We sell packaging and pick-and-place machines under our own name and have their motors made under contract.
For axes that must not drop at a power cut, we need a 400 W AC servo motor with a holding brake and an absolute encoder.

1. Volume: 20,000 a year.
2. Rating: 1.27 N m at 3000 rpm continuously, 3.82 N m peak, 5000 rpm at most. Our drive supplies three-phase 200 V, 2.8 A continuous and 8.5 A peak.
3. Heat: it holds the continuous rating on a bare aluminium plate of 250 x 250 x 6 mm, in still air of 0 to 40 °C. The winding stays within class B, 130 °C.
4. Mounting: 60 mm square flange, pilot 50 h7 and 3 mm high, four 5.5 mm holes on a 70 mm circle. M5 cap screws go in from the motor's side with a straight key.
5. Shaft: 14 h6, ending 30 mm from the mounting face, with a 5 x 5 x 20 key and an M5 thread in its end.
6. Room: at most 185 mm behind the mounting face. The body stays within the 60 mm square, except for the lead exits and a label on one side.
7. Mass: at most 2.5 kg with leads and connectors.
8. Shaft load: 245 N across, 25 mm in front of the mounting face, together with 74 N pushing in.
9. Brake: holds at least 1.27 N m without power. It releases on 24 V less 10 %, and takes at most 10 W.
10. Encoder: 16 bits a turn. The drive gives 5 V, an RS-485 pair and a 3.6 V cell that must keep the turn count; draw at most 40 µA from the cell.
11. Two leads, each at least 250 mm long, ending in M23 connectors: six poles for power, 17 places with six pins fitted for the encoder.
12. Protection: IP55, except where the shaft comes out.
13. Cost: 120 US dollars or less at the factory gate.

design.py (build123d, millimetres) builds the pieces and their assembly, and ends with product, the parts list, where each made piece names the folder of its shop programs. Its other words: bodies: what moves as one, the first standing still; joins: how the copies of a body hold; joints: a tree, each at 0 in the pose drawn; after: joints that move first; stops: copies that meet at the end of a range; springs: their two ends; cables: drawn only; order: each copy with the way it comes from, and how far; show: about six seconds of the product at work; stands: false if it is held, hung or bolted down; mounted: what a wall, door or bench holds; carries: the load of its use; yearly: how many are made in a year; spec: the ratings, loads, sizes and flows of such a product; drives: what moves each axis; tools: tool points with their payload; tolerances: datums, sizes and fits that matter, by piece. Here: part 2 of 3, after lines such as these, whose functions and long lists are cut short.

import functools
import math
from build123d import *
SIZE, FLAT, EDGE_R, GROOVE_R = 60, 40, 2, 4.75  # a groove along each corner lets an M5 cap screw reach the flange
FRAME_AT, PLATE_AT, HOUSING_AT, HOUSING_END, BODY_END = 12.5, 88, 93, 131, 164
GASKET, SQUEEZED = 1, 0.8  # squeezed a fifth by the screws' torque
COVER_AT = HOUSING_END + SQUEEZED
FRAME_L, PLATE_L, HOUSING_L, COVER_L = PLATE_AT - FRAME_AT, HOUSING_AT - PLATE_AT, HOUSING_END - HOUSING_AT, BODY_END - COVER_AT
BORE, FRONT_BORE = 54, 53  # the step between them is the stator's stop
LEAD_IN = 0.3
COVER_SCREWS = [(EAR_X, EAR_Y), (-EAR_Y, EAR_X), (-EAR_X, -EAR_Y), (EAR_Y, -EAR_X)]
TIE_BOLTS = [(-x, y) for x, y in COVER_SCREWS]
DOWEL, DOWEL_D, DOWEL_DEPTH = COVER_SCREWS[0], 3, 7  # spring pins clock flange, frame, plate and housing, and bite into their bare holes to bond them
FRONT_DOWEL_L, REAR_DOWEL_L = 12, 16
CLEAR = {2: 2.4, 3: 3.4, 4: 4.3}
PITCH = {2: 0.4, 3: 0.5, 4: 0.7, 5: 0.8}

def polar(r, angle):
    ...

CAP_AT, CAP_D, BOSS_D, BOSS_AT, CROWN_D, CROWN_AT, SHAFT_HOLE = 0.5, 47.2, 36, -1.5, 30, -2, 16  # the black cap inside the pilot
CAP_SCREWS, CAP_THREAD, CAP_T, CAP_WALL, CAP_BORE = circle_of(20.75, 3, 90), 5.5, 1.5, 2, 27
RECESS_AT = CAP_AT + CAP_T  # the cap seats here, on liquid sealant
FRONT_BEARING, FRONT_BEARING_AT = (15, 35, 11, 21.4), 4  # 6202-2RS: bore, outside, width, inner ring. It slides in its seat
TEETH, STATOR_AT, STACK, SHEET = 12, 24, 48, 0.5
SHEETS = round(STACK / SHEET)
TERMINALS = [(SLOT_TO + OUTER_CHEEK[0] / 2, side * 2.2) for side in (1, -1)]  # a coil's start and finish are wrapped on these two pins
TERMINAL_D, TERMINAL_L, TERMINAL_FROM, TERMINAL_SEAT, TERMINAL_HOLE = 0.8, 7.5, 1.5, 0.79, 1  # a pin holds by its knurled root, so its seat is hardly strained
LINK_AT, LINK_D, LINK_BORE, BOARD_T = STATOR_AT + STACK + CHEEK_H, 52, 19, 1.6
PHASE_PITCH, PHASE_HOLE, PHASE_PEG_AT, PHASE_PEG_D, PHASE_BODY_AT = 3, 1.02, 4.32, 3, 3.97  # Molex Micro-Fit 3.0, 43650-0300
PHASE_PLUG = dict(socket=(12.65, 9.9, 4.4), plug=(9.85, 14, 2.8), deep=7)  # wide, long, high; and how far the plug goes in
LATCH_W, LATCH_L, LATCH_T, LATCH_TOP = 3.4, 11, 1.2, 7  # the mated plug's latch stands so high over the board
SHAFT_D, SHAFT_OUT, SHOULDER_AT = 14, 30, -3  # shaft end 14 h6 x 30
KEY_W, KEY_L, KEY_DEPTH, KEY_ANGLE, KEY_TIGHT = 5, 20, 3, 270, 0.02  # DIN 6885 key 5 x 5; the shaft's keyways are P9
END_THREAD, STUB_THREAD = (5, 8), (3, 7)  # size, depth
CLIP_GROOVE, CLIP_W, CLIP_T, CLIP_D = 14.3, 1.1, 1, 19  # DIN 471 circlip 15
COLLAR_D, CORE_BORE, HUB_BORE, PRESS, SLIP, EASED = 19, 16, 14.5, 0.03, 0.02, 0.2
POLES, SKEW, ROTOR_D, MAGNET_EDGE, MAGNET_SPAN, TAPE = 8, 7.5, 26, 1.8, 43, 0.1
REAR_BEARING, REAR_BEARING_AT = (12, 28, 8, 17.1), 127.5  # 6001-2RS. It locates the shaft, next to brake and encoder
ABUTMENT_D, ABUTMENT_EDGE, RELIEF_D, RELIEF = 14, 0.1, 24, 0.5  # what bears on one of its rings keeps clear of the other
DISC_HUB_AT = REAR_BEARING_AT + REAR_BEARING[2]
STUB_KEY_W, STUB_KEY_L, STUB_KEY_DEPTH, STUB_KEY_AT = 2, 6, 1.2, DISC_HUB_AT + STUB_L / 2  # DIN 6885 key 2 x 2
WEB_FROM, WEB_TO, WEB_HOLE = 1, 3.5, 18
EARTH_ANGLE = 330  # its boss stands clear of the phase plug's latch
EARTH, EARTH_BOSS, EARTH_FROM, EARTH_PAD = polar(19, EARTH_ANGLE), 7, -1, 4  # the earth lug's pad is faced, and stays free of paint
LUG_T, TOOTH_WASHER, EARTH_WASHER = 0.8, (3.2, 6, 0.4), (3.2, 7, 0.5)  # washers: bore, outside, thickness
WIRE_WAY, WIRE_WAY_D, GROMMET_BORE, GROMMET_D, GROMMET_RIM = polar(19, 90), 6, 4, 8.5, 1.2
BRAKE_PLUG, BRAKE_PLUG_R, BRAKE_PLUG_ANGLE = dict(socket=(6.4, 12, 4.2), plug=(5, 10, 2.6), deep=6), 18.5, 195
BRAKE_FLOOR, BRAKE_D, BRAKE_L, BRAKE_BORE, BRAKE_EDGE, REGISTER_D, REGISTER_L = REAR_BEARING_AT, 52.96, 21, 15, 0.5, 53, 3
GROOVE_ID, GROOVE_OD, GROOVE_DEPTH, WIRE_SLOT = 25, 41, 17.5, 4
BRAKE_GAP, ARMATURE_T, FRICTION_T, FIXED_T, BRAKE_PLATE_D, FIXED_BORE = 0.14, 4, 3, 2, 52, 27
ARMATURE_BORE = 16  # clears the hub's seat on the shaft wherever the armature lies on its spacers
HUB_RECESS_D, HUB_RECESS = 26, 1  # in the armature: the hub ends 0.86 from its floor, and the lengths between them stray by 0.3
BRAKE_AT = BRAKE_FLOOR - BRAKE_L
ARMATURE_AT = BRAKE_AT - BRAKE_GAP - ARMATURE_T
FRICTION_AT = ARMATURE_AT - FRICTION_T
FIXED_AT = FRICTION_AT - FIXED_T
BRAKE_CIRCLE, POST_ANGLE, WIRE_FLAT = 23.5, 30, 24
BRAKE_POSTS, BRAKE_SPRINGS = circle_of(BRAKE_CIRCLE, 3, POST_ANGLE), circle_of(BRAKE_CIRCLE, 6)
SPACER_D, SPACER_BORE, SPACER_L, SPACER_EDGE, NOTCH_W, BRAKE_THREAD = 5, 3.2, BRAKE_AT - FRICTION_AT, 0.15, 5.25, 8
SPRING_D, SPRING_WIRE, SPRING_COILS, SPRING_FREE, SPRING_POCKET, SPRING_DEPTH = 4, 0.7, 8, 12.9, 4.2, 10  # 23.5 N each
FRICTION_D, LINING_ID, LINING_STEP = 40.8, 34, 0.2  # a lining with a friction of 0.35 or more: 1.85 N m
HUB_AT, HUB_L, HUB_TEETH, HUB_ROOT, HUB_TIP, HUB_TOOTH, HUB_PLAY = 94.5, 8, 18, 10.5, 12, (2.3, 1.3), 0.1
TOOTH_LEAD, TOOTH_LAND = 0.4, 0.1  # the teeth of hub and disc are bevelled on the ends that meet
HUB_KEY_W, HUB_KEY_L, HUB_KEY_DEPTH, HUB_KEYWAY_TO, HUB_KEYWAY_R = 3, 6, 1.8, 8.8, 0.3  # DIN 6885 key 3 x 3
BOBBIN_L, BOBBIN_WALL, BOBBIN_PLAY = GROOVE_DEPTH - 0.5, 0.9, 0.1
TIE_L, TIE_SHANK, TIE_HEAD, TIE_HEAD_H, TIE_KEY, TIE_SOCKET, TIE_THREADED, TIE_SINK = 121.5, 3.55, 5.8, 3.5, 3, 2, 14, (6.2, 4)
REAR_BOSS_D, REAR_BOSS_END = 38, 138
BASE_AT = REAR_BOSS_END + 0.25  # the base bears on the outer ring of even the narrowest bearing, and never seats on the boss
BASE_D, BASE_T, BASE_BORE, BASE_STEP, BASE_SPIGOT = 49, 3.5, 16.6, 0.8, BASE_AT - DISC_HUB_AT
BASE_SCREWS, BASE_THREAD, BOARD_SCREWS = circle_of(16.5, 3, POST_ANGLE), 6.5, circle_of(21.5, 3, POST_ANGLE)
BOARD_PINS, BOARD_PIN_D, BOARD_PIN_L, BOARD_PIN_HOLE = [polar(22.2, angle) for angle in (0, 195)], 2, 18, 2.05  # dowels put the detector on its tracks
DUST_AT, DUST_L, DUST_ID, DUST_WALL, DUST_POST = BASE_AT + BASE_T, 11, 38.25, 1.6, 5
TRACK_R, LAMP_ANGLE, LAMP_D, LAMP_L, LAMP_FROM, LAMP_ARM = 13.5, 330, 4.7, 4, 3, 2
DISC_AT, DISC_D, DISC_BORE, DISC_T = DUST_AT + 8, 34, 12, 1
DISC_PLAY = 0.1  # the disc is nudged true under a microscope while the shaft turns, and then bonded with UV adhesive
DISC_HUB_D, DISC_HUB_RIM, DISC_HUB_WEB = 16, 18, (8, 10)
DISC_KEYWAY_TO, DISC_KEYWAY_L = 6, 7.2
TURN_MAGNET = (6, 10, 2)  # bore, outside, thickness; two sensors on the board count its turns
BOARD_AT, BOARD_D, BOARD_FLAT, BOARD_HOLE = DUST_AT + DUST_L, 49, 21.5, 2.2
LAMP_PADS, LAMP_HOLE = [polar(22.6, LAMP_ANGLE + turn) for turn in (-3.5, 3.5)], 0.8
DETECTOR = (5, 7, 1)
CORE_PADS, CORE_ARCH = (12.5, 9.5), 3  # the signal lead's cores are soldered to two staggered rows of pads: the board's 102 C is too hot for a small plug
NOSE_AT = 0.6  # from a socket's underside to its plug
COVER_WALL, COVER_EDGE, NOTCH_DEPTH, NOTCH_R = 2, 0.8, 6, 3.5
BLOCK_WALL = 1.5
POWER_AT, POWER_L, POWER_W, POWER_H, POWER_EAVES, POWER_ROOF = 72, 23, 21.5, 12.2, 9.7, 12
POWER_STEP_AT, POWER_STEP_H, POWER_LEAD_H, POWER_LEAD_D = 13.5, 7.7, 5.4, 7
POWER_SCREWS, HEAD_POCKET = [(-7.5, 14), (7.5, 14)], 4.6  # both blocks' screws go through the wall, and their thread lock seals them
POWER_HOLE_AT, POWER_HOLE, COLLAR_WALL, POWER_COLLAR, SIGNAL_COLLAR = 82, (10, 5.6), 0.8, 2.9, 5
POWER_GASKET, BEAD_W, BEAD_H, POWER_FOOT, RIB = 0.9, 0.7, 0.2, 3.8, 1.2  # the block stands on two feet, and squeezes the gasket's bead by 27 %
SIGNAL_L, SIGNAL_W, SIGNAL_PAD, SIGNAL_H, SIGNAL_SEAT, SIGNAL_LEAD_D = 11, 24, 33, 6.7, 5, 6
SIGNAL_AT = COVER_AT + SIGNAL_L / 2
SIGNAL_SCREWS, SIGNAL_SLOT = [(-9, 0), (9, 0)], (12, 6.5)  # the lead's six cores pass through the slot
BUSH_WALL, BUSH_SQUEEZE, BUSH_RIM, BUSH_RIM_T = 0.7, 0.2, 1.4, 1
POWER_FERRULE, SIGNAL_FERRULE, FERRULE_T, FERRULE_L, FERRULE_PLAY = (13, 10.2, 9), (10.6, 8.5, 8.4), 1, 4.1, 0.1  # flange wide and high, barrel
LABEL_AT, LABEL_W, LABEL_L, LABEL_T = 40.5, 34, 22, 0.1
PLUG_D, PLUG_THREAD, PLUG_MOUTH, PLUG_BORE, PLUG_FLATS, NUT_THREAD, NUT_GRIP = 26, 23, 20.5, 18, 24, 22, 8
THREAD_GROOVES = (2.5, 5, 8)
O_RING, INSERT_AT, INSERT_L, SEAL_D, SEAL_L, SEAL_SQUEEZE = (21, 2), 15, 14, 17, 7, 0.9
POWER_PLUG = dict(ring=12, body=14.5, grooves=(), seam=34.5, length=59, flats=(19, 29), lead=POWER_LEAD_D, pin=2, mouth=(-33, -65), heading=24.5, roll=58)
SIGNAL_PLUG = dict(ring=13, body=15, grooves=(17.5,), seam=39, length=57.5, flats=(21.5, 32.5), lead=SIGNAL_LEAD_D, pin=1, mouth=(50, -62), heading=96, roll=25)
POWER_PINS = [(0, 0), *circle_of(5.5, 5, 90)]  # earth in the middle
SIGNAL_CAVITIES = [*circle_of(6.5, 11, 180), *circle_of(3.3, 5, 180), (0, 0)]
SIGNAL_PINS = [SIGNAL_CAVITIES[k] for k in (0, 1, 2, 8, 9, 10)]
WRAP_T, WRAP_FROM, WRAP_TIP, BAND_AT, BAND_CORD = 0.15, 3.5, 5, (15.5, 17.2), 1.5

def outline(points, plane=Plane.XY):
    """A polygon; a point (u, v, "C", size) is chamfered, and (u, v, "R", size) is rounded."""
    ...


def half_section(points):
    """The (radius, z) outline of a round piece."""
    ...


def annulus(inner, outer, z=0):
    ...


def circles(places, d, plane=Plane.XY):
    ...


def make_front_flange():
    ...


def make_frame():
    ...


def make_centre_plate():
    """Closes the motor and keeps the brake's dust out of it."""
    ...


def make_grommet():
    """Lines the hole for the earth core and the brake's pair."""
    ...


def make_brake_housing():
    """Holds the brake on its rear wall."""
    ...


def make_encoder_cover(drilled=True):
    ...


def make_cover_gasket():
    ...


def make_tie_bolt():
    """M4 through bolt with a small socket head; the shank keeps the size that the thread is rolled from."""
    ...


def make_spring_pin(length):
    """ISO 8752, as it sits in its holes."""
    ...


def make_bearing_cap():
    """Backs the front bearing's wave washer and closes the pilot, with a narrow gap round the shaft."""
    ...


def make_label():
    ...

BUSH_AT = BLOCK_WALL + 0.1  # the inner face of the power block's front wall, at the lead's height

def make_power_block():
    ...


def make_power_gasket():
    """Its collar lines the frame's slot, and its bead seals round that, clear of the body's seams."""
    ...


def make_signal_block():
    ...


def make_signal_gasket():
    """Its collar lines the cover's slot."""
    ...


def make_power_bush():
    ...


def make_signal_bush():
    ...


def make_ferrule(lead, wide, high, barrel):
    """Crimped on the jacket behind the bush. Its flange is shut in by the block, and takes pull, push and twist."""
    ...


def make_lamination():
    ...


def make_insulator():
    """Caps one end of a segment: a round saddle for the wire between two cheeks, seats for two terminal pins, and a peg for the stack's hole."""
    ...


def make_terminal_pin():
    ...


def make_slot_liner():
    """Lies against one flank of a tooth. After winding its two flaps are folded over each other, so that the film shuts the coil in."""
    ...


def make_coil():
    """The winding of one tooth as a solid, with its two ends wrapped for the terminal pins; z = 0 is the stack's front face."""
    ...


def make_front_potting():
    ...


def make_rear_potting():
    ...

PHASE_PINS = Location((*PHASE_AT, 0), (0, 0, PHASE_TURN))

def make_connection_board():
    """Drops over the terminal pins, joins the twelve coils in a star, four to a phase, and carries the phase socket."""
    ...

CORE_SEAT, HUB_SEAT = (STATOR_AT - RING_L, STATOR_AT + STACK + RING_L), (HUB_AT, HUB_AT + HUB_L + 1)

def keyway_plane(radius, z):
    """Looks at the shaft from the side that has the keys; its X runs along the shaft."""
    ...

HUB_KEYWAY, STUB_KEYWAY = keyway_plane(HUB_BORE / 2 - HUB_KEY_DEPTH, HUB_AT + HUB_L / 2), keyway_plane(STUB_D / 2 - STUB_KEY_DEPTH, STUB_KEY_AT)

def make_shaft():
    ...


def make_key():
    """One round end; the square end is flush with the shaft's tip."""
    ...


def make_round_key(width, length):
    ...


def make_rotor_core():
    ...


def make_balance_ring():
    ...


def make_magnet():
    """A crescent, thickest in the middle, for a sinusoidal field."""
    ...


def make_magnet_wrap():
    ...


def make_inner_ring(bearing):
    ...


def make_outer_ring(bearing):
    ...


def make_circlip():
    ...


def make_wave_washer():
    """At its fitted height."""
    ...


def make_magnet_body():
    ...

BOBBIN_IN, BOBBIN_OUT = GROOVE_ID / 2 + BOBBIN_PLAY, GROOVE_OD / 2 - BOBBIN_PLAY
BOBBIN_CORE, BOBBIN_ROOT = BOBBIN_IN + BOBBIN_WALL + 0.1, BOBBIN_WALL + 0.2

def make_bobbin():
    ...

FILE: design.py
def make_brake_coil():
    """1,650 turns of 0.224 wire, 76 ohm; the ends are soldered to its two wires, taped down and potted.

    At 120 C and 21.6 V it pulls 245 N across the widest new gap of 0.18, and 150 N across a worn one of 0.27, against the springs' 141 N.
    """
    with BuildPart() as coil:
        extrude(annulus(2 * BOBBIN_CORE, 2 * BOBBIN_OUT - 0.4, BOBBIN_ROOT), BOBBIN_L - 2 * BOBBIN_ROOT)
    return coil.part


def make_brake_spring():
    with BuildPart() as spring:
        extrude(annulus(SPRING_D - 2 * SPRING_WIRE, SPRING_D), SPRING_DEPTH + BRAKE_GAP)
    return spring.part


def make_armature():
    """Slides on the three spacers, which take its torque. The coil's wires pass through one of the three scallops."""
    with BuildPart() as armature:
        with BuildSketch() as sketch:
            Circle(BRAKE_PLATE_D / 2)
            with PolarLocations(BRAKE_CIRCLE + 3, 3, POST_ANGLE):
                SlotCenterToCenter(6, NOTCH_W, mode=Mode.SUBTRACT)
            with PolarLocations(BORE / 2, 3, POST_ANGLE + 60):
                Circle(BORE / 2 - WIRE_FLAT, mode=Mode.SUBTRACT)
            fillet(sketch.vertices().filter_by(lambda v: math.hypot(v.X, v.Y) > BRAKE_PLATE_D / 2 - 0.01 and abs(v.Y) > 0.01), 1)
            Circle(ARMATURE_BORE / 2, mode=Mode.SUBTRACT)
        extrude(amount=ARMATURE_T)
        extrude(circles([(0, 0)], HUB_RECESS_D), HUB_RECESS, mode=Mode.SUBTRACT)
    return armature.part


def make_fixed_plate():
    with BuildPart() as plate:
        extrude(annulus(FIXED_BORE, BRAKE_PLATE_D + 1), FIXED_T)
        extrude(circles(BRAKE_POSTS, SPACER_BORE), FIXED_T, mode=Mode.SUBTRACT)
        with Locations((0, WIRE_FLAT, 0)):  # the coil's wires pass over this flat
            Box(BRAKE_D, BRAKE_D, FIXED_T, align=(Align.CENTER, Align.MIN, Align.MIN), mode=Mode.SUBTRACT)
    return plate.part


def make_spacer():
    with BuildPart() as spacer:
        extrude(annulus(SPACER_BORE, SPACER_D), SPACER_L)
        chamfer(spacer.edges().filter_by(GeomType.CIRCLE).group_by(SortBy.RADIUS)[-1], SPACER_EDGE)
    return spacer.part


def hub_teeth(play=0, z=0, grow=0):
    """The toothed outline of the hub; with play, that of the friction disc's bore. A tooth stands over the keyway."""
    root, tip = HUB_ROOT + 3 * play + grow, HUB_TIP + 3 * play + grow
    slope = (HUB_TOOTH[0] - HUB_TOOTH[1]) / 2 / (HUB_TIP - HUB_ROOT)
    flank = [(r, HUB_TOOTH[1] / 2 + (HUB_TIP - r) * slope + play + grow) for r in (tip, root - 0.3)]
    with BuildSketch(Plane.XY.offset(z)) as sketch:
        Circle(root)
        with PolarLocations(0, HUB_TEETH, KEY_ANGLE):
            Polygon(*flank, *[(r, -y) for r, y in flank[::-1]], align=None)
    return sketch.sketch


HUB_MOUTH = [(0, 0), (HUB_BORE / 2 + 0.4, 0), (HUB_BORE / 2 - 0.1, 0.5), (0, 0.5)]


def hub_bore(d=HUB_BORE, z=0):
    with BuildSketch(Plane.XY.offset(z)) as sketch:
        Circle(d / 2)
        RectangleRounded(HUB_KEYWAY_TO, HUB_KEY_W + SLIP, HUB_KEYWAY_R, rotation=KEY_ANGLE, align=(Align.MIN, Align.CENTER))
    return sketch.sketch


def make_brake_hub():
    """A slip fit, keyed and bonded with retaining compound, so that no hoop stress loads the sintered wall."""
    with BuildPart() as hub:
        extrude(hub_teeth(), HUB_L - TOOTH_LEAD)
        loft([hub_teeth(z=HUB_L - TOOTH_LEAD, grow=-TOOTH_LAND), hub_teeth(z=HUB_L, grow=-TOOTH_LAND - TOOTH_LEAD)], ruled=True)
        revolve(half_section(HUB_MOUTH), Axis.Z, mode=Mode.SUBTRACT)
        extrude(hub_bore(), HUB_L, mode=Mode.SUBTRACT)
    return hub.part


def make_friction_disc():
    with BuildPart() as disc:
        revolve(half_section([(0, LINING_STEP), (LINING_ID / 2 - 0.5, LINING_STEP), (LINING_ID / 2, 0), (FRICTION_D / 2, 0), (FRICTION_D / 2, FRICTION_T),
                              (LINING_ID / 2, FRICTION_T), (LINING_ID / 2 - 0.5, FRICTION_T - LINING_STEP), (0, FRICTION_T - LINING_STEP)]), Axis.Z)
        extrude(hub_teeth(HUB_PLAY), FRICTION_T, mode=Mode.SUBTRACT)
        loft([hub_teeth(HUB_PLAY, LINING_STEP, TOOTH_LEAD), hub_teeth(HUB_PLAY, LINING_STEP + TOOTH_LEAD)], ruled=True, mode=Mode.SUBTRACT)
    return disc.part


# ================================================================ encoder
BASE_SPIGOT_D = REAR_BEARING[1] - 0.01
BASE_RELIEF = [(RELIEF_D / 2, -BASE_SPIGOT), (RELIEF_D / 2 - RELIEF, RELIEF - BASE_SPIGOT), (BASE_BORE / 2, RELIEF - BASE_SPIGOT)]
BASE_OUTSIDE = [(BASE_SPIGOT_D / 2, -BASE_SPIGOT, "C", LEAD_IN), (BASE_SPIGOT_D / 2, 0), (BASE_D / 2, 0, "C", LEAD_IN),
                (BASE_D / 2, BASE_T, "C", LEAD_IN), (REAR_BOSS_D / 2, BASE_T), (REAR_BOSS_D / 2, BASE_T + BASE_STEP, "C", LEAD_IN)]


def make_encoder_base():
    """Centres in the rear bearing's seat, and clamps its outer ring against the brake. Lamp, disc and detector all take their height from that bearing."""
    with BuildPart() as base:
        revolve(half_section([*BASE_RELIEF[::-1], *BASE_OUTSIDE, (BASE_BORE / 2, BASE_T + BASE_STEP, "C", LEAD_IN)]), Axis.Z)
        extrude(circles(BOARD_PINS, BOARD_PIN_D), BASE_T, mode=Mode.SUBTRACT)
        extrude(circles(BASE_SCREWS, CLEAR[2]), BASE_T + BASE_STEP, mode=Mode.SUBTRACT)
        extrude(circles(BOARD_SCREWS, 2), BASE_T, mode=Mode.SUBTRACT)
    return base.part


def make_board_pin():
    """ISO 2338"""
    with BuildPart() as pin:
        extrude(circles([(0, 0)], BOARD_PIN_D), BOARD_PIN_L)
        chamfer(pin.edges().filter_by(GeomType.CIRCLE), 0.2)
    return pin.part


def make_dust_ring():
    """Shields the disc, holds the lamp on an arm, and carries the board on three posts."""
    with BuildPart() as ring:
        for length in (DUST_L - LAMP_FROM, -LAMP_FROM):
            extrude(circles([(0, 0)], DUST_ID + 2 * DUST_WALL, Plane.XY.offset(LAMP_FROM)), length, taper=0.6)
            extrude(circles(BOARD_SCREWS, DUST_POST, Plane.XY.offset(LAMP_FROM)), length, taper=0.6)
        revolve(half_section([(0, 0), (DUST_ID / 2, 0), (DUST_ID / 2 - 0.04, LAMP_FROM), (DUST_ID / 2 + 0.05, DUST_L), (0, DUST_L)]), Axis.Z, mode=Mode.SUBTRACT)
        with BuildSketch(Plane.XY.offset(LAMP_FROM)):
            with PolarLocations(TRACK_R, 1, LAMP_ANGLE):
                Circle(LAMP_D / 2 + BLOCK_WALL)
                Rectangle(DUST_ID / 2 - TRACK_R, LAMP_D + 2 * BLOCK_WALL, align=(Align.MIN, Align.CENTER))
                Circle(LAMP_D / 2 + 0.08, mode=Mode.SUBTRACT)
        extrude(amount=LAMP_ARM)
        with BuildSketch():  # a notch for the lamp's wires
            with PolarLocations(DUST_ID / 2 + DUST_WALL / 2, 1, LAMP_ANGLE):
                Rectangle(2 * DUST_WALL, 4)
        extrude(amount=LAMP_FROM - 0.8, taper=5, mode=Mode.SUBTRACT)
        extrude(circles(BOARD_SCREWS, CLEAR[2]), DUST_L, taper=0.5, mode=Mode.SUBTRACT)
    return ring.part


def make_lamp():
    with BuildPart() as lamp:
        revolve(half_section([(0, -0.3), (LAMP_D / 2 + 0.35, -0.3), (LAMP_D / 2 + 0.35, 0), (LAMP_D / 2, 0), (LAMP_D / 2, LAMP_L, "R", 1.2), (0, LAMP_L)]), Axis.Z)
        extrude(circles([(0, -1.27), (0, 1.27)], 0.45), -1.7)
    return lamp.part


DISC_SEAT = DISC_AT - DISC_HUB_AT
DISC_HUB_OUTSIDE = [(DISC_HUB_D / 2, 0, "C", LEAD_IN), (DISC_HUB_D / 2, DISC_SEAT - 1.5), (DISC_HUB_RIM / 2, DISC_SEAT - 1.5, "C", LEAD_IN), (DISC_HUB_RIM / 2, DISC_SEAT, "C", LEAD_IN),
                    (DISC_BORE / 2 - DISC_PLAY, DISC_SEAT), (DISC_BORE / 2 - DISC_PLAY, DISC_SEAT + DISC_T + LEAD_IN, "C", LEAD_IN)]
DISC_HUB_L, DISC_HUB_BORE, DISC_HUB_SINK = DISC_SEAT + DISC_T + LEAD_IN, 8, 6
MAGNET_SEAT_D, MAGNET_SEAT = TURN_MAGNET[1] + 0.1, DISC_HUB_L - TURN_MAGNET[2]


def make_disc_hub():
    """Keyed to the shaft; its screw draws it against the rear bearing's inner ring."""
    with BuildPart() as hub:
        revolve(half_section([*DISC_HUB_OUTSIDE, (MAGNET_SEAT_D / 2, DISC_HUB_L), (MAGNET_SEAT_D / 2, MAGNET_SEAT), (DISC_HUB_SINK / 2, MAGNET_SEAT), (DISC_HUB_SINK / 2, DISC_HUB_WEB[1]),
                              (CLEAR[3] / 2, DISC_HUB_WEB[1]), (CLEAR[3] / 2, DISC_HUB_WEB[0]), (DISC_HUB_BORE / 2, DISC_HUB_WEB[0]), (DISC_HUB_BORE / 2, 0, "C", LEAD_IN)]), Axis.Z)
        with BuildSketch():
            with PolarLocations(DISC_KEYWAY_TO / 2, 1, KEY_ANGLE):
                SlotOverall(DISC_KEYWAY_TO, STUB_KEY_W + SLIP)
        extrude(amount=DISC_KEYWAY_L, mode=Mode.SUBTRACT)
    return hub.part


def make_code_disc():
    with BuildPart() as disc:
        extrude(annulus(DISC_BORE, DISC_D), DISC_T)
    return disc.part


def make_encoder_board():
    with BuildPart() as board:
        with BuildSketch():
            Circle(BOARD_D / 2)
            with Locations((0, BOARD_FLAT)):  # the lead passes over this flat
                Rectangle(BOARD_D, BOARD_D, align=(Align.CENTER, Align.MIN), mode=Mode.SUBTRACT)
            with Locations(*BOARD_SCREWS):
                Circle(BOARD_HOLE / 2, mode=Mode.SUBTRACT)
            with Locations(*LAMP_PADS):
                Circle(LAMP_HOLE / 2, mode=Mode.SUBTRACT)
            with Locations(*BOARD_PINS):
                Circle(BOARD_PIN_HOLE / 2, mode=Mode.SUBTRACT)
        extrude(amount=BOARD_T)
    return board.part


def make_detector():
    with BuildPart() as chip:
        Box(*DETECTOR, align=(Align.CENTER, Align.CENTER, Align.MAX))
    return chip.part


# ================================================================ plugs inside the motor; a socket opens toward +Y
def plug_nose(socket, plug, tight=0):
    """A plug's section at its socket's mouth, with a key rib on top."""
    with BuildSketch(Plane.XZ.offset(-socket[1] / 2)) as sketch:
        with Locations((0, NOSE_AT)):
            Rectangle(plug[0] - tight, plug[2], align=(Align.CENTER, Align.MIN))
            with Locations((plug[0] / 6, plug[2])):
                Rectangle(2, 0.8)
    return sketch.sketch


def plug_back(x, socket, plug, deep):
    """Where a wire enters a plug."""
    return x, socket[1] / 2 - deep + plug[1], NOSE_AT + plug[2] / 2


def make_socket(socket, plug, deep):
    with BuildPart() as part:
        Box(*socket, align=(Align.CENTER, Align.CENTER, Align.MIN))
        extrude(plug_nose(socket, plug, 0.04), deep, mode=Mode.SUBTRACT)
    return part.part


def make_plug(socket, plug, deep):
    with BuildPart() as part:
        extrude(plug_nose(socket, plug), deep)
        extrude(plug_nose(socket, plug), deep - plug[1])
    return part.part


def make_phase_plug():
    """With its latch, which reaches forward over the socket."""
    _, back, middle = plug_back(0, **PHASE_PLUG)
    with BuildPart() as plug:
        add(make_plug(**PHASE_PLUG))
        with BuildSketch(Plane.YZ):
            with Locations((back, LATCH_TOP)):
                Rectangle(LATCH_L, LATCH_T, align=Align.MAX)
            with Locations((back - LATCH_L / 3, LATCH_TOP)):
                Rectangle(LATCH_T, LATCH_TOP - middle, align=Align.MAX)
        extrude(amount=LATCH_W / 2, both=True)
    return plug.part


def make_earth_lug():
    with BuildPart() as lug:
        with BuildSketch():
            Circle(2.8)
            Rectangle(9, 2.6, align=(Align.MIN, Align.CENTER))
            Circle(1.6, mode=Mode.SUBTRACT)
        extrude(amount=LUG_T)
        extrude(circles([(0, 1.4)], 2.8, Plane.YZ.offset(5)), 4)
    return lug.part


def make_ring(bore, outside, thickness):
    """A washer, pressed flat, or a ring magnet."""
    with BuildPart() as ring:
        extrude(annulus(bore, outside), thickness)
    return ring.part


# ================================================================ connectors; Z runs from the mouth to the lead
def make_plug_shell(ring, body, grooves, seam, flats, **_):
    r, t, groove = PLUG_D / 2, PLUG_THREAD / 2, O_RING[0] / 2
    with BuildPart() as shell:
        revolve(half_section([(PLUG_MOUTH / 2, 0, "C", 0.2), (t, 0, "C", 0.5), (t, ring - 1), (groove, ring - 1), (groove, ring + 1),
                              (r - 0.8, ring + 1), (r, body), (r, seam, "C", 0.4), (NUT_THREAD / 2, seam), (NUT_THREAD / 2, seam + NUT_GRIP),
                              (PLUG_BORE / 2, seam + NUT_GRIP), (PLUG_BORE / 2, INSERT_AT), (PLUG_MOUTH / 2, INSERT_AT)]), Axis.Z)
        for z, radius in [(z, t) for z in THREAD_GROOVES] + [(z, r) for z in grooves]:
            with Locations((0, 0, z)):
                Torus(radius + 1.2, 1.55, mode=Mode.SUBTRACT)
        for side in (1, -1):  # spanner flats
            extrude(outline([(side * r, flats[0] - 0.8), (side * PLUG_FLATS / 2, flats[0]), (side * PLUG_FLATS / 2, flats[1]), (side * r, flats[1] + 0.8)], Plane.XZ), r, both=True, mode=Mode.SUBTRACT)
        with Locations((-PLUG_MOUTH / 2, 0, 0.5)):  # the key that clocks the mating plug
            Box(1.6, 1.6, INSERT_AT - 0.5, align=(Align.CENTER, Align.CENTER, Align.MIN))
    return shell.part


def make_plug_nut(seam, length, hexagon, **_):
    r, long = PLUG_D / 2, length - seam
    with BuildPart() as nut:
        revolve(half_section([(NUT_THREAD / 2, 0), (r, 0, "C", 0.4), (r, long, "R", 3.2), (SEAL_D / 2, long), (SEAL_D / 2, long - 1.5), (NUT_THREAD / 2 - 1, long - 3), (NUT_THREAD / 2 - 1, NUT_GRIP + 1), (NUT_THREAD / 2, NUT_GRIP + 1)]), Axis.Z)
        for k in range(6 if hexagon else 0):
            flat = outline([(r + 0.1, long - 10.5), (PLUG_FLATS / 2 - 0.1, long - 9), (PLUG_FLATS / 2 - 0.1, long), (r + 0.1, long)], Plane.XZ.rotated((0, 0, 60 * k)))
            extrude(flat, r, both=True, mode=Mode.SUBTRACT)
    return nut.part


def make_plug_seal(lead, **_):
    """The nut squeezes it on the jacket; z = 0 is the nut's rear face."""
    with BuildPart() as seal:
        revolve(half_section([(lead / 2, -0.5), (SEAL_D / 2, -0.5), (SEAL_D / 2, -1.5), (NUT_THREAD / 2 - 1, -3), (NUT_THREAD / 2 - 1, -SEAL_L - SEAL_SQUEEZE), (lead / 2, -SEAL_L - SEAL_SQUEEZE)]), Axis.Z)
    return seal.part


def make_plug_clamp(seam, length, lead, **_):
    """A thrust sleeve between shell and seal that grips jacket and screen"""
    long = length - SEAL_L - seam - NUT_GRIP
    with BuildPart() as clamp:
        revolve(half_section([(PLUG_BORE / 2 - 0.5, 0), (NUT_THREAD / 2 - 1, 0), (NUT_THREAD / 2 - 1, long), (lead / 2, long), (lead / 2, long - 1.5), (PLUG_BORE / 2 - 0.5, long - 1.5)]), Axis.Z)
    return clamp.part


def make_plug_insert(cavities, pin, **_):
    with BuildPart() as insert:
        extrude(circles([(0, 0)], PLUG_BORE), INSERT_L)
        extrude(circles(cavities, pin + 0.8), INSERT_L, mode=Mode.SUBTRACT)
    return insert.part


def make_plug_pin(pin, **_):
    with BuildPart() as part:
        revolve(half_section([(0, -11), (pin / 2, -11, "R", 0.4 * pin), (pin / 2, 0), (pin / 2 + 0.4, 0), (pin / 2 + 0.4, INSERT_L + 1), (0, INSERT_L + 1)]), Axis.Z)
    return part.part


def make_o_ring():
    with BuildPart() as ring:
        Torus(sum(O_RING) / 2, O_RING[1] / 2)
    return ring.part


# ================================================================ packing on the shaft end; z is the station
def wrap_section(gap, z=0):
    """The hull of shaft and key."""
    r, (x, y) = SHAFT_D / 2 + gap, (SHAFT_D / 2 - KEY_DEPTH + KEY_W + gap, KEY_W / 2 + gap)
    touch = math.degrees(math.atan2(y, x) + math.acos(r / math.hypot(x, y)))
    with BuildSketch(Plane.XY.offset(z).rotated((0, 0, KEY_ANGLE))) as sketch:
        with BuildLine():
            ThreePointArc(polar(r, touch), (-r, 0), polar(r, -touch))
            Polyline(polar(r, -touch), (x, -y), (x, y), polar(r, touch))
        make_face()
    return sketch.sketch


def make_shaft_wrap():
    with BuildPart() as wrap:
        extrude(wrap_section(WRAP_T, -WRAP_FROM), SHAFT_OUT - WRAP_FROM, dir=(0, 0, -1))
        extrude(wrap_section(WRAP_T, -SHAFT_OUT), WRAP_TIP, dir=(0, 0, -1), taper=40)
        extrude(wrap_section(-0.02, -WRAP_FROM), SHAFT_OUT - WRAP_FROM, dir=(0, 0, -1), mode=Mode.SUBTRACT)
        extrude(wrap_section(-0.02, -SHAFT_OUT), WRAP_TIP - WRAP_T, dir=(0, 0, -1), taper=40, mode=Mode.SUBTRACT)
    return wrap.part


def make_wrap_band():
    with BuildPart() as band:
        extrude(wrap_section(WRAP_T + 1), BAND_CORD / 2, both=True)
        fillet(band.edges().group_by(Axis.Z)[0] + band.edges().group_by(Axis.Z)[-1], 0.5)
        extrude(wrap_section(WRAP_T), BAND_CORD, both=True, mode=Mode.SUBTRACT)
    return band.part


# ================================================================ screws; the origin is under the head
def make_cap_screw(size, length):
    """ISO 4762"""
    head, key = {3: (5.5, 2.5)}[size]
    with BuildPart() as screw:
        revolve(half_section([(0, -length), (size / 2, -length, "C", 0.12 * size), (size / 2, 0), (head / 2, 0), (head / 2, size, "C", 0.1 * size), (0, size)]), Axis.Z)
        with BuildSketch(Plane.XY.offset(size)):
            RegularPolygon(key / 2, 6, major_radius=False)
        extrude(amount=-0.55 * size, mode=Mode.SUBTRACT)
    return screw.part


def make_button_screw(size, length):
    """ISO 7380"""
    head, high, key = {3: (5.7, 1.65, 2)}[size]
    with BuildPart() as screw:
        revolve(half_section([(0, -length), (size / 2, -length, "C", 0.12 * size), (size / 2, 0), (head / 2, 0), (head / 2, 0.4 * high, "R", 0.3 * high), (0.2 * head, high), (0, high)]), Axis.Z)
        with BuildSketch(Plane.XY.offset(high)):
            RegularPolygon(key / 2, 6, major_radius=False)
        extrude(amount=-0.35 * size, mode=Mode.SUBTRACT)
    return screw.part


def make_pan_screw(size, length):
    """ISO 7045"""
    head, high = {2: (4, 1.6), 3: (5.6, 2.4)}[size]
    with BuildPart() as screw:
        revolve(half_section([(0, -length), (size / 2, -length, "C", 0.12 * size), (size / 2, 0), (head / 2, 0), (head / 2, high, "R", 0.55 * high), (0, high)]), Axis.Z)
        with BuildSketch(Plane.XY.offset(high)):
            Rectangle(0.55 * head, 0.14 * head)
            Rectangle(0.14 * head, 0.55 * head)
        extrude(amount=-0.6 * high, mode=Mode.SUBTRACT)
    return screw.part


# ================================================================ places
AXIS = Plane((0, 0, SIZE / 2), x_dir=(0, -1, 0), z_dir=(-1, 0, 0)).location
FLIP = Location((0, 0, 0), (180, 0, 0))


def at(station, place=(0, 0), turn=0):
    """A place along the shaft."""
    return AXIS * Location((*place, station), (0, 0, turn))


def on_top(station, height, place=(0, 0), lift=0):
    """A place on top of the body, so high above the shaft."""
    return Location((-station, 0, SIZE / 2 + height), (0, 0, 90)) * Location((*place, lift))


def on_bench(plug, z=0, place=(0, 0)):
    axis = Plane((*plug["mouth"], PLUG_D / 2), x_dir=(0, 0, 1), z_dir=(*polar(1, plug["heading"]), 0))
    return axis.location * Location((0, 0, 0), (0, 0, plug["roll"])) * Location((*place, z))


TOOTH_ANGLES = [360 * k / TEETH for k in range(TEETH)]
POWER_BASE, SIGNAL_BASE = SIZE / 2 + SQUEEZED, SIGNAL_PAD + SQUEEZED
POWER_BUSH = at(POWER_AT + BUSH_AT, (0, POWER_BASE + POWER_LEAD_H)) * FLIP
SIGNAL_BUSH = on_top(SIGNAL_AT, SIGNAL_BASE + SIGNAL_H - BLOCK_WALL)
EARTH_LUG = at(PLATE_AT + EARTH_PAD + TOOTH_WASHER[2], EARTH, EARTH_ANGLE + 110)
PHASE_SOCKET = at(LINK_AT + BOARD_T) * PHASE_PINS * Location((0, PHASE_BODY_AT, 0))
BRAKE_SOCKET = at(PLATE_AT + WEB_TO, polar(BRAKE_PLUG_R, BRAKE_PLUG_ANGLE), BRAKE_PLUG_ANGLE)

if __name__ == "__main__":
    lamination, insulator, liner, coil, magnet = make_lamination(), make_insulator(), make_slot_liner(), make_coil(), make_magnet()
    tie_bolt, balance_ring, spring, spacer, band, o_ring = make_tie_bolt(), make_balance_ring(), make_brake_spring(), make_spacer(), make_wrap_band(), make_o_ring()
    power_pin, signal_pin, terminal = make_plug_pin(**POWER_PLUG), make_plug_pin(**SIGNAL_PLUG), make_terminal_pin()
    assembly = Compound(children=[
        at(0) * make_front_flange(),  # Front flange-1
        at(FRAME_AT) * make_frame(),  # Frame-1
        at(PLATE_AT) * make_centre_plate(),  # Centre plate-1
        at(PLATE_AT + WEB_FROM, WIRE_WAY) * make_grommet(),  # Grommet-1
        at(HOUSING_AT) * make_brake_housing(),  # Brake housing-1
        at(FRAME_AT - FRONT_DOWEL_L / 2, DOWEL) * make_spring_pin(FRONT_DOWEL_L),  # Front spring pin-1
        at(PLATE_AT + (PLATE_L - REAR_DOWEL_L) / 2, DOWEL) * make_spring_pin(REAR_DOWEL_L),  # Rear spring pin-1
        at(HOUSING_END + (SQUEEZED - GASKET) / 2) * make_cover_gasket(),  # Cover gasket-1
        at(COVER_AT) * make_encoder_cover(),  # Encoder cover-1
        *[at(HOUSING_END - TIE_SINK[1], place) * tie_bolt for place in TIE_BOLTS],  # Tie bolt
        *[at(BODY_END - NOTCH_DEPTH, place) * make_pan_screw(3, 35) for place in COVER_SCREWS],  # Cover screw, thread lock
        on_top(LABEL_AT, SIZE / 2) * make_label(),  # Label-1
        *[at(STATOR_AT + k * SHEET, turn=angle) * lamination for angle in TOOTH_ANGLES for k in range(SHEETS)],  # Stator lamination
        *[at(z, turn=angle) * side * insulator for angle in TOOTH_ANGLES for z, side in ((STATOR_AT, FLIP), (STATOR_AT + STACK, Location()))],  # Tooth insulator
        *[at(STATOR_AT + STACK / 2, turn=angle) * side * liner for angle in TOOTH_ANGLES for side in (Location(), FLIP)],  # Slot liner
        *[at(STATOR_AT + STACK + TERMINAL_FROM, turn=angle) * Location(place) * terminal for angle in TOOTH_ANGLES for place in TERMINALS],  # Terminal pin
        *[at(STATOR_AT, turn=angle) * coil for angle in TOOTH_ANGLES],  # Stator coil
        at(STATOR_AT) * FLIP * make_front_potting(),  # Front potting-1
        at(STATOR_AT + STACK) * make_rear_potting(),  # Rear potting-1
        at(LINK_AT) * make_connection_board(),  # Connection board-1
        PHASE_SOCKET * make_socket(**PHASE_PLUG),  # Phase socket-1
        PHASE_SOCKET * make_phase_plug(),  # Phase plug-1
        BRAKE_SOCKET * make_socket(**BRAKE_PLUG),  # Brake socket-1
        BRAKE_SOCKET * make_plug(**BRAKE_PLUG),  # Brake plug-1
        at(PLATE_AT + EARTH_PAD, EARTH) * make_ring(*TOOTH_WASHER),  # Earth tooth washer-1
        EARTH_LUG * make_earth_lug(),  # Earth lug-1
        EARTH_LUG * Location((0, 0, LUG_T)) * make_ring(*EARTH_WASHER),  # Earth washer-1
        EARTH_LUG * Location((0, 0, LUG_T + EARTH_WASHER[2])) * make_pan_screw(3, 6),  # Earth screw-1
        at(0) * make_shaft(),  # Shaft-1
        at(0) * keyway_plane(SHAFT_D / 2 - KEY_DEPTH, -SHAFT_OUT).location * make_key(),  # Shaft key-1
        at(STATOR_AT) * make_rotor_core(),  # Rotor core-1
        *[at(z) * balance_ring for z in (CORE_SEAT[0], STATOR_AT + STACK)],  # Balance ring
        *[at(STATOR_AT + row * STACK / 2, turn=360 * k / POLES + row * SKEW) * magnet for row in (0, 1) for k in range(POLES)],  # Rotor magnet
        at(STATOR_AT) * make_magnet_wrap(),  # Magnet wrap-1
        at(FRONT_BEARING_AT) * make_inner_ring(FRONT_BEARING),  # Front bearing inner ring-1
        at(FRONT_BEARING_AT) * make_outer_ring(FRONT_BEARING),  # Front bearing outer ring-1
        at(FRONT_BEARING_AT - CLIP_T) * make_circlip(),  # Circlip-1
        at(CAP_AT) * make_bearing_cap(),  # Bearing cap-1
        *[at(CAP_AT, place) * FLIP * make_pan_screw(2, 6) for place in CAP_SCREWS],  # Bearing cap screw, thread lock
        at(REAR_BEARING_AT) * make_inner_ring(REAR_BEARING),  # Rear bearing inner ring-1

        at(REAR_BEARING_AT) * make_outer_ring(REAR_BEARING),  # Rear bearing outer ring-1
        at(RECESS_AT) * make_wave_washer(),  # Wave washer-1
        at(HUB_AT) * make_brake_hub(),  # Brake hub-1
        at(0) * HUB_KEYWAY.location * make_round_key(HUB_KEY_W, HUB_KEY_L),  # Hub key-1
        at(FIXED_AT) * make_fixed_plate(),  # Brake fixed plate-1
        at(FRICTION_AT) * make_friction_disc(),  # Friction disc-1
        at(ARMATURE_AT) * make_armature(),  # Brake armature-1
        at(BRAKE_AT) * make_magnet_body(),  # Brake magnet body-1
        at(BRAKE_AT + GROOVE_DEPTH - BOBBIN_L, turn=180) * make_bobbin(),  # Brake bobbin-1
        at(BRAKE_AT + GROOVE_DEPTH - BOBBIN_L) * make_brake_coil(),  # Brake coil-1
        *[at(BRAKE_AT - BRAKE_GAP, place) * spring for place in BRAKE_SPRINGS],  # Brake spring
        *[at(FRICTION_AT, place) * spacer for place in BRAKE_POSTS],  # Brake spacer
        *[at(FIXED_AT, place) * FLIP * make_button_screw(3, 16) for place in BRAKE_POSTS],  # Brake plate screw, thread lock
        *[at(HOUSING_END, place) * make_cap_screw(3, 10) for place in BRAKE_POSTS],  # Brake mounting screw, thread lock
        at(BASE_AT) * make_encoder_base(),  # Encoder base-1
        *[at(DUST_AT + BASE_STEP, place) * make_pan_screw(2, 10) for place in BASE_SCREWS],  # Base screw, thread lock
        *[at(BASE_AT, place) * make_board_pin() for place in BOARD_PINS],  # Board dowel
        at(DUST_AT) * make_dust_ring(),  # Dust ring-1
        at(DUST_AT + LAMP_FROM, polar(TRACK_R, LAMP_ANGLE), LAMP_ANGLE) * make_lamp(),  # Encoder lamp-1
        at(DISC_HUB_AT) * make_disc_hub(),  # Disc hub-1
        at(0) * STUB_KEYWAY.location * make_round_key(STUB_KEY_W, STUB_KEY_L),  # Disc hub key-1
        at(DISC_HUB_AT + MAGNET_SEAT) * make_ring(*TURN_MAGNET),  # Turn magnet-1
        at(DISC_AT) * make_code_disc(),  # Code disc-1
        at(DISC_HUB_AT + DISC_HUB_WEB[1]) * make_cap_screw(3, 8),  # Disc hub screw, thread lock-1
        at(BOARD_AT) * make_encoder_board(),  # Encoder board-1
        at(BOARD_AT, polar(TRACK_R, LAMP_ANGLE), LAMP_ANGLE) * make_detector(),  # Encoder detector-1
        *[at(BOARD_AT + BOARD_T, place) * make_pan_screw(2, 16) for place in BOARD_SCREWS],  # Board screw, thread lock
        on_top(POWER_AT, SIZE / 2, lift=(SQUEEZED - POWER_GASKET) / 2) * make_power_gasket(),  # Power block gasket-1
        on_top(POWER_AT, POWER_BASE) * make_power_block(),  # Power lead block-1
        POWER_BUSH * make_power_bush(),  # Power lead bush-1
        POWER_BUSH * Location((0, 0, -BUSH_RIM_T)) * make_ferrule(POWER_LEAD_D, *POWER_FERRULE),  # Power lead ferrule-1
        *[on_top(POWER_AT, POWER_BASE, place, POWER_STEP_H) * make_pan_screw(2, 12) for place in POWER_SCREWS],  # Power block screw, thread lock
        on_top(SIGNAL_AT, SIGNAL_PAD, lift=(SQUEEZED - GASKET) / 2) * make_signal_gasket(),  # Signal block gasket-1
        on_top(SIGNAL_AT, SIGNAL_BASE) * make_signal_block(),  # Signal lead block-1
        SIGNAL_BUSH * make_signal_bush(),  # Signal lead bush-1
        SIGNAL_BUSH * Location((0, 0, -BUSH_RIM_T)) * make_ferrule(SIGNAL_LEAD_D, *SIGNAL_FERRULE),  # Signal lead ferrule-1
        *[on_top(SIGNAL_AT, SIGNAL_BASE, place, SIGNAL_SEAT) * make_pan_screw(2, 10) for place in SIGNAL_SCREWS],  # Signal block screw, thread lock
        on_bench(POWER_PLUG) * make_plug_shell(**POWER_PLUG),  # Power connector shell-1
        on_bench(POWER_PLUG, POWER_PLUG["seam"]) * make_plug_nut(hexagon=True, **POWER_PLUG),  # Power connector nut-1
        on_bench(POWER_PLUG, POWER_PLUG["length"]) * make_plug_seal(**POWER_PLUG),  # Power connector seal-1
        on_bench(POWER_PLUG, POWER_PLUG["seam"] + NUT_GRIP) * make_plug_clamp(**POWER_PLUG),  # Power connector clamp-1
        on_bench(POWER_PLUG, INSERT_AT) * make_plug_insert(POWER_PINS, **POWER_PLUG),  # Power connector insert-1
        on_bench(POWER_PLUG, POWER_PLUG["ring"]) * o_ring,  # Power connector O-ring-1
        *[on_bench(POWER_PLUG, INSERT_AT, place) * power_pin for place in POWER_PINS],  # Power connector pin
        on_bench(SIGNAL_PLUG) * make_plug_shell(**SIGNAL_PLUG),  # Signal connector shell-1
        on_bench(SIGNAL_PLUG, SIGNAL_PLUG["seam"]) * make_plug_nut(hexagon=False, **SIGNAL_PLUG),  # Signal connector nut-1
        on_bench(SIGNAL_PLUG, SIGNAL_PLUG["length"]) * make_plug_seal(**SIGNAL_PLUG),  # Signal connector seal-1
        on_bench(SIGNAL_PLUG, SIGNAL_PLUG["seam"] + NUT_GRIP) * make_plug_clamp(**SIGNAL_PLUG),  # Signal connector clamp-1
        on_bench(SIGNAL_PLUG, INSERT_AT) * make_plug_insert(SIGNAL_CAVITIES, **SIGNAL_PLUG),  # Signal connector insert-1
        on_bench(SIGNAL_PLUG, SIGNAL_PLUG["ring"]) * o_ring,  # Signal connector O-ring-1
        *[on_bench(SIGNAL_PLUG, INSERT_AT, place) * signal_pin for place in SIGNAL_PINS],  # Signal connector pin
        at(0) * make_shaft_wrap(),  # Shaft wrap-1
        *[at(-z) * band for z in BAND_AT],  # Wrap band
    ])


# ================================================================ the product
def copies(name, count, first=1):
    return [f"{name}-{k}" for k in range(first, first + count)]


def sheet(tooth, k):
    return f"Stator lamination-{tooth * SHEETS + k + 1}"


def spot(place, point=(0, 0, 0), way=None):
    """A point of a cable, and its direction there, given in the coordinates of a place."""
    here = (place * Location(point)).position
    rounded = lambda vector: [round(v, 2) for v in vector]
    return ["stator", rounded(here)] + ([rounded((place * Location(way)).position - place.position)] if way else [])


def shift(place, way):
    """A straight move, given in the coordinates of a place."""
    return spot(place, way=way)[2]


def along(points):
    """Points of a cable in the open, each with the direction from its neighbours."""
    return [["stator", list(here), list((Vector(after) - Vector(before)).normalized())] for before, here, after in zip(points, points[1:], points[2:])]


def made(folder, material, finish, **more):
    return {"folder": folder, "material": material, "finish": finish, **more}


def bought(name, material, finish, **more):
    return {"bought": name, "material": material, "finish": finish, **more}


def fit(d, z, size, **more):
    """The tolerance of a diameter round a piece's axis."""
    return {"at": [0, d / 2, z], "size": size, **more}


def level(r, z, band):
    """The tolerance of a face's place along a piece's axis."""
    return {"at": [0, -r, z], "place": band}


def limits(face, register, *features):
    """A drawing's tolerances. Its datums are the face that the piece seats on, at (radius, z), and its register, at (diameter, z)."""
    return {"general": "ISO 2768-mK", "datums": [[0, -face[0], face[1]], *([[0, register[0] / 2, register[1]]] if register else [])], "features": list(features)}


def thickness(r, z, band):
    """The tolerance of a piece's top face over its underside."""
    return limits((r, 0), None, level(r, z, band))


def put(names, way=None, travel=None, **more):
    return {"put": [names] if isinstance(names, str) else names, **({"from": way, "travel": travel} if way else {}), **more}


def wound_segments(name, teeth):
    """Six segments side by side: stacked, insulated and wound. The liners' flaps stand open until then"""
    return {"group": name, "steps": [
        put([sheet(tooth, 0) for tooth in teeth]),
        *[put([sheet(tooth, k) for tooth in teeth], REAR, 2) for k in range(1, SHEETS)],
        put([f"Slot liner-{2 * tooth + side}" for tooth in teeth for side in (1, 2)], REAR, STACK + 2),
        put([f"Tooth insulator-{2 * tooth + 1}" for tooth in teeth], FRONT, 5),
        put([f"Tooth insulator-{2 * tooth + 2}" for tooth in teeth], REAR, 5),
        put([f"Terminal pin-{2 * tooth + end}" for tooth in teeth for end in (1, 2)], REAR, 8),
        put([f"Stator coil-{tooth + 1}" for tooth in teeth], in_place="wound")]}


def connector(kind, name):
    """The pieces of one bought connector."""
    parts = {"shell": ("brass", "nickel"), "nut": ("brass", "nickel"), "seal": ("rubber NBR", "black rubber"), "clamp": ("brass", "brass"),
             "insert": ("PA6-GF30", "#27402c plastic"), "O-ring": ("rubber FKM", "black rubber"), "pin": ("brass", "gold")}
    return {f"{kind} connector {part}": bought(name, *look) for part, look in parts.items()}


def connector_copies(kind):
    return [f"{kind} connector {part}-1" for part in ("shell", "nut", "seal", "clamp", "insert", "O-ring")] + copies(f"{kind} connector pin", 6)


FRONT, REAR, UP, DOWN = [1, 0, 0], [-1, 0, 0], [0, 0, 1], [0, 0, -1]
BLACK, CAST, RESIN = "#1d1d1f paint", "aluminium A380", "PBT-GF30 V0"
CENTRE = [0, 0, SIZE / 2]
POWER_RUN = [(-64, 0, 66), (-59, 16, 65.5), (-54, 46, 56), (-45, 72, 45), (-15, 88, 30), (5, 85, 25), (24, 75, 22.5), (41, 62, 22), (52, 45, 23), (57, 19, 27), (53, -3, 30), (46, -21, 30), (35, -31, 22), (24, -37, 14)]
SIGNAL_RUN = [(-134, 0, 76.5), (-120, -1, 78.5), (-92, -4, 77.5), (-64, -4, 75), (-41, 5, 70), (-33, 32, 57), (-27, 55, 42), (-14, 64, 28), (4, 61, 17), (22, 45, 13), (37, 20, 13), (44, -3, 13)]
POWER_JACKET_END, SIGNAL_JACKET_END, PLUG_JACKET_END, CORE, SIGNAL_CORE = -5.1, -5.1, 44, 1.3, 0.9
SIX_CORES = [(1.5, -0.8), (0, -0.8), (-1.5, -0.8), (1.5, 0.8), (0, 0.8), (-1.5, 0.8)]
MOTOR = at(0)


def wire(d, colour, *points):
    return {"d": d, "finish": f"{colour} plastic", "through": list(points)}


def power_core(k):
    """From the end of the jacket, down through the frame's slot."""
    x, y = SIX_CORES[k]
    return [spot(POWER_BUSH, (x, -y, POWER_JACKET_END), (0, 0, -1)), spot(MOTOR, (x, BORE / 2 + 2, POWER_HOLE_AT + 0.5 + y), (0, -1, 0))]


def phase_wire(k, colour):
    return wire(CORE, colour, *power_core(k), spot(MOTOR, (*polar(21 - 2 * k, 63), LINK_AT + BOARD_T + 2), (1, -0.8, 0)),
                spot(PHASE_SOCKET, plug_back(PHASE_PITCH * (1 - k), **PHASE_PLUG), (0, -1, 0)))


def through_grommet(x, y):
    return [spot(MOTOR, (x, WIRE_WAY[1] + y, PLATE_AT + z), (0, 0, 1)) for z in (WEB_FROM - GROMMET_RIM / 2, WEB_TO)]


def round_plate(r, angle, lift):
    """A point of a wire that runs round the centre plate's rear recess."""
    return spot(at(PLATE_AT + WEB_TO, turn=angle), (r, 0, lift), (0, 1, 0))


def earth_wire():
    return wire(CORE, "green", *power_core(3), *through_grommet(0.9, 0), spot(MOTOR, (*polar(19, 65), PLATE_AT + WEB_TO + 4), (1, -0.4, 0)),
                spot(MOTOR, (*polar(18, 25), PLATE_AT + WEB_TO + 3), (0.4, -1, 0)), spot(EARTH_LUG, (9, 0, 1.4), (-1, 0, 0)))


def brake_core(side):
    """From the power lead to the brake's socket."""
    return wire(CORE, "black", *power_core(4 + (side < 0)), *through_grommet(-0.6, 0.8 * side), round_plate(BRAKE_PLUG_R + side, 118, 4), round_plate(BRAKE_PLUG_R + side, 150, 2.5),
                spot(BRAKE_SOCKET, (1.1 * side, -BRAKE_PLUG["socket"][1] / 2, NOSE_AT + BRAKE_PLUG["plug"][2] / 2), (0, 1, 0)))


def brake_wire(side):
    """From the brake's plug to its coil. The slack that lets it be plugged in lies round the recess's wall, under dabs of silicone."""
    x, over = 0.85 * side, (WIRE_FLAT + BORE / 2) / 2
    return wire(CORE - 0.1, "black", spot(BRAKE_SOCKET, plug_back(1.1 * side, **BRAKE_PLUG), (0, 1, 0)), *[round_plate(23.5, angle, 2 + 0.65 * side) for angle in range(255, 436, 45)],
                spot(MOTOR, (x, over, FIXED_AT), (0, 0.2, 1)), spot(MOTOR, (x, over, ARMATURE_AT), (0, 0, 1)), spot(MOTOR, (1.5 * x, over, BRAKE_AT), (0, 0, 1)),
                spot(MOTOR, (1.5 * x, BOBBIN_OUT - 2.5, BRAKE_AT + 8 + 2 * side), (0, -1, 0)))


def signal_wire(k, colour):
    (x, y), pole, pad = SIX_CORES[k], (2.5 - 2 * (k % 3) - k // 3) * 1.25, CORE_PADS[k // 3]
    return wire(SIGNAL_CORE, colour, spot(SIGNAL_BUSH, (-0.6 * x, -0.6 * y, SIGNAL_JACKET_END), (0, 0, -1)), spot(MOTOR, (pole, BASE_D / 2 + 1.2, DUST_AT + 3), (0, -0.2, 1)),
                spot(MOTOR, (pole, BOARD_FLAT + 2, BOARD_AT), (0, -0.3, 1)), spot(MOTOR, (pole, pad + CORE_ARCH, BOARD_AT + BOARD_T + CORE_ARCH), (0, -1, 0)),
                spot(MOTOR, (pole, pad, BOARD_AT + BOARD_T), (0, 0, -1)))


def lamp_wire(side, colour):
    arm = at(DUST_AT, turn=LAMP_ANGLE)
    return wire(0.6, colour, spot(arm, (TRACK_R, side * 1.27, LAMP_FROM - 1.5), (1, 0, 0)), spot(arm, (DUST_ID / 2 + 1, side * 1.27, LAMP_FROM - 1.6), (1, 0, 0)),
                spot(MOTOR, (*LAMP_PADS[side > 0], BOARD_AT), (0, 0, 1)))


def plug_wires(plug, pins, d, colours):
    return [wire(d, colour, spot(on_bench(plug), (pin[0] * 0.3, pin[1] * 0.3, PLUG_JACKET_END), (0, 0, -1)), spot(on_bench(plug), (*pin, INSERT_AT + INSERT_L + 1), (0, 0, -1)))
            for pin, colour in zip(pins, colours)]


def lead(bush, jacket_end, run, plug):
    return {"d": plug["lead"], "finish": "black rubber", "through": [spot(bush, (0, 0, jacket_end), (0, 0, 1)), spot(bush, (0, 0, BLOCK_WALL), (0, 0, 1)), *along(run),
                                                                   spot(on_bench(plug), (0, 0, plug["length"]), (0, 0, -1)), spot(on_bench(plug), (0, 0, PLUG_JACKET_END), (0, 0, -1))]}


SIGNAL_COLOURS = ("red", "orange", "blue", "black", "white", "grey")  # 5 V, battery, data; and their returns

product = {
    "name": "AC servo motor 400 W with holding brake and absolute encoder",
    "yearly": 20000,
    "pieces": {
        "Front flange": made("front_flange", CAST, "aluminium", inside=BLACK),  # painted black all over but for the bright mounting face and pilot
        "Frame": made("frame", "aluminium 6063-T6", BLACK),
        "Centre plate": made("centre_plate", CAST, BLACK),
        "Brake housing": made("brake_housing", CAST, BLACK),
        "Encoder cover": made("encoder_cover", CAST, BLACK),
        "Cover gasket": made("cover_gasket", "rubber FKM", "black rubber"),
        "Tie bolt": made("tie_bolt", "bolt steel 23MnB4", "blackened steel", threads=[{"male": True, "d": 4, "pitch": PITCH[4], "from": [0, 0, -TIE_L], "to": [0, 0, TIE_THREADED - TIE_L]}]),
        "Label": made("label", "PET", "white plastic"),  # printed with the ratings and a warning of the hot surface
        "Stator lamination": made("lamination", "electrical steel M400-50A", "steel"),
        "Tooth insulator": made("insulator", RESIN, "ivory plastic"),
        "Slot liner": made("slot_liner", "PET", "white plastic"),
        "Connection board": made("connection_board", "FR4", "green plastic"),
        "Shaft": made("shaft", "steel C45", "steel", threads=[{"male": False, "d": END_THREAD[0], "pitch": PITCH[5], "from": [0, 0, -SHAFT_OUT], "to": [0, 0, END_THREAD[1] - SHAFT_OUT]}]),
        "Rotor core": made("rotor_core", "free-cutting steel 11SMnPb30", "steel"),
        "Balance ring": made("balance_ring", "brass C360", "brass"),
        "Bearing cap": made("bearing_cap", CAST, BLACK),
        "Brake hub": made("brake_hub", "sintered steel", "steel"),
        "Brake fixed plate": made("fixed_plate", "steel DC01", "zinc steel"),
        "Friction disc": made("friction_disc", "bakelite", "brown plastic"),  # a brake lining compound of phenolic resin, aramid and mineral fibre, with a static friction of 0.35 at least
        "Brake armature": made("armature", "steel DC01", "zinc steel"),
        "Brake magnet body": made("magnet_body", "free-cutting steel 11SMnPb30", "zinc steel"),  # from annealed bar
        "Brake bobbin": made("bobbin", RESIN, "ivory plastic"),
        "Brake spring": made("brake_spring", "spring steel", "steel"),
        "Brake spacer": made("spacer", "free-cutting steel 11SMnPb30", "steel"),
        "Encoder base": made("encoder_base", "aluminium 6061-T6", "aluminium"),
        "Dust ring": made("dust_ring", RESIN, "black plastic"),
        "Disc hub": made("disc_hub", "aluminium 6061-T6", "aluminium"),
        "Encoder board": made("encoder_board", "FR4", "green plastic"),
        "Power block gasket": made("power_gasket", "rubber FKM", "black rubber"),
        "Power lead block": made("power_block", RESIN, "black plastic"),
        "Power lead bush": made("power_bush", "rubber FKM", "black rubber"),
        "Signal block gasket": made("signal_gasket", "rubber FKM", "black rubber"),
        "Signal lead block": made("signal_block", RESIN, "black plastic"),
        "Signal lead bush": made("signal_bush", "rubber FKM", "black rubber"),
        "Stator coil": bought("enamelled copper winding wire 0.29, grade 1, class F, 212 turns", "copper", "copper", grams=15),
        "Brake coil": bought("enamelled copper winding wire 0.224, 1650 turns: brake coil 24 V 7.6 W, holding brake 1.85 N m", "copper", "copper", grams=61),
        "Front potting": bought("epoxy potting resin, class F, cast under vacuum round the front end turns and into the slots", "epoxy resin", "clear", grams=10),  # both ends are one pour, joined through the slots
        "Rear potting": bought("epoxy potting resin, class F, cast under vacuum round the rear end turns and into the slots", "epoxy resin", "clear", grams=10),
        "Rotor magnet": bought("NdFeB arc magnet N48SH 24 x 9 x 2.5", "neodymium", "nickel", grams=3.5),
        "Magnet wrap": bought("glass fibre banding tape 0.1", "glass fibre", "clear", grams=0.7),
        "Shaft key": bought("parallel key DIN 6885 AB 5 x 5 x 20", "steel C45", "steel"),
        "Hub key": bought("parallel key DIN 6885 A 3 x 3 x 6", "steel C45", "steel"),
        "Disc hub key": bought("parallel key DIN 6885 A 2 x 2 x 6", "steel C45", "steel"),
        "Front spring pin": bought("spring pin ISO 8752 3 x 12", "stainless spring steel 301", "steel"),
        "Rear spring pin": bought("spring pin ISO 8752 3 x 16", "stainless spring steel 301", "steel"),
        "Board dowel": {"bought": "ISO2338 2x18"},
        "Front bearing inner ring": {"bought": "BEARING 6202"},  # both bearings have two contact seals (2RS), which keep water from the winding and brake dust from the code disc
        "Front bearing outer ring": {"bought": "BEARING 6202"},
        "Rear bearing inner ring": {"bought": "BEARING 6001"},
        "Rear bearing outer ring": {"bought": "BEARING 6001"},
        "Circlip": bought("circlip DIN 471 15 x 1", "spring steel", "blackened steel", flexible=True),
        "Wave washer": bought("wave spring washer 27.5 x 34.5 x 0.45, 3 waves, free height 3.3, 88 N at 2", "spring steel", "steel", flexible=True),
        "Grommet": bought("FKM rubber grommet 4 x 6 x 2.5", "rubber FKM", "black rubber"),
        "Earth lug": bought("ring terminal M3, 0.5 mm2", "copper", "tin"),
        "Earth tooth washer": bought("serrated lock washer DIN 6798 A 3.2", "spring steel", "zinc steel"),
        "Terminal pin": bought("coil former pin 0.8 x 7.5 with a knurled root, tinned", "phosphor bronze", "tin"),
        "Phase socket": bought("Molex Micro-Fit 3.0 socket 43650-0301, 3 poles, keyed, 600 V 8.5 A 125 C", "LCP", "black plastic", grams=0.9),
        "Phase plug": bought("Molex Micro-Fit 3.0 plug 43645-0308, 3 poles, keyed, 600 V 8.5 A 125 C", "PBT", "black plastic", grams=0.8),
        "Brake socket": bought("in-line crimp socket, 2 poles, 2.2 pitch, keyed, 250 V 4 A 125 C", "PBT", "ivory plastic", grams=0.4),
        "Brake plug": bought("in-line crimp plug, 2 poles, 2.2 pitch, keyed, 250 V 4 A 125 C", "PBT", "white plastic", grams=0.2),
        "Turn magnet": bought("NdFeB ring magnet N35SH 10 x 6 x 2, magnetised across", "neodymium", "nickel", grams=0.75),
        "Encoder lamp": bought("infrared LED 850 nm 20 mA, TO-46 with lens", "steel", "gold", grams=0.3),
        "Code disc": bought("encoder code disc 34 x 12 x 1, chromium on glass, 16 bit absolute", "glass", "clear"),
        "Encoder detector": bought("optical encoder sensor chip, QFN38 5 x 7, 16 bit, 5 V", "plastic", "black plastic", grams=0.1),
        "Power lead ferrule": bought("crimp flange for 7 mm cable", "brass", "brass"),
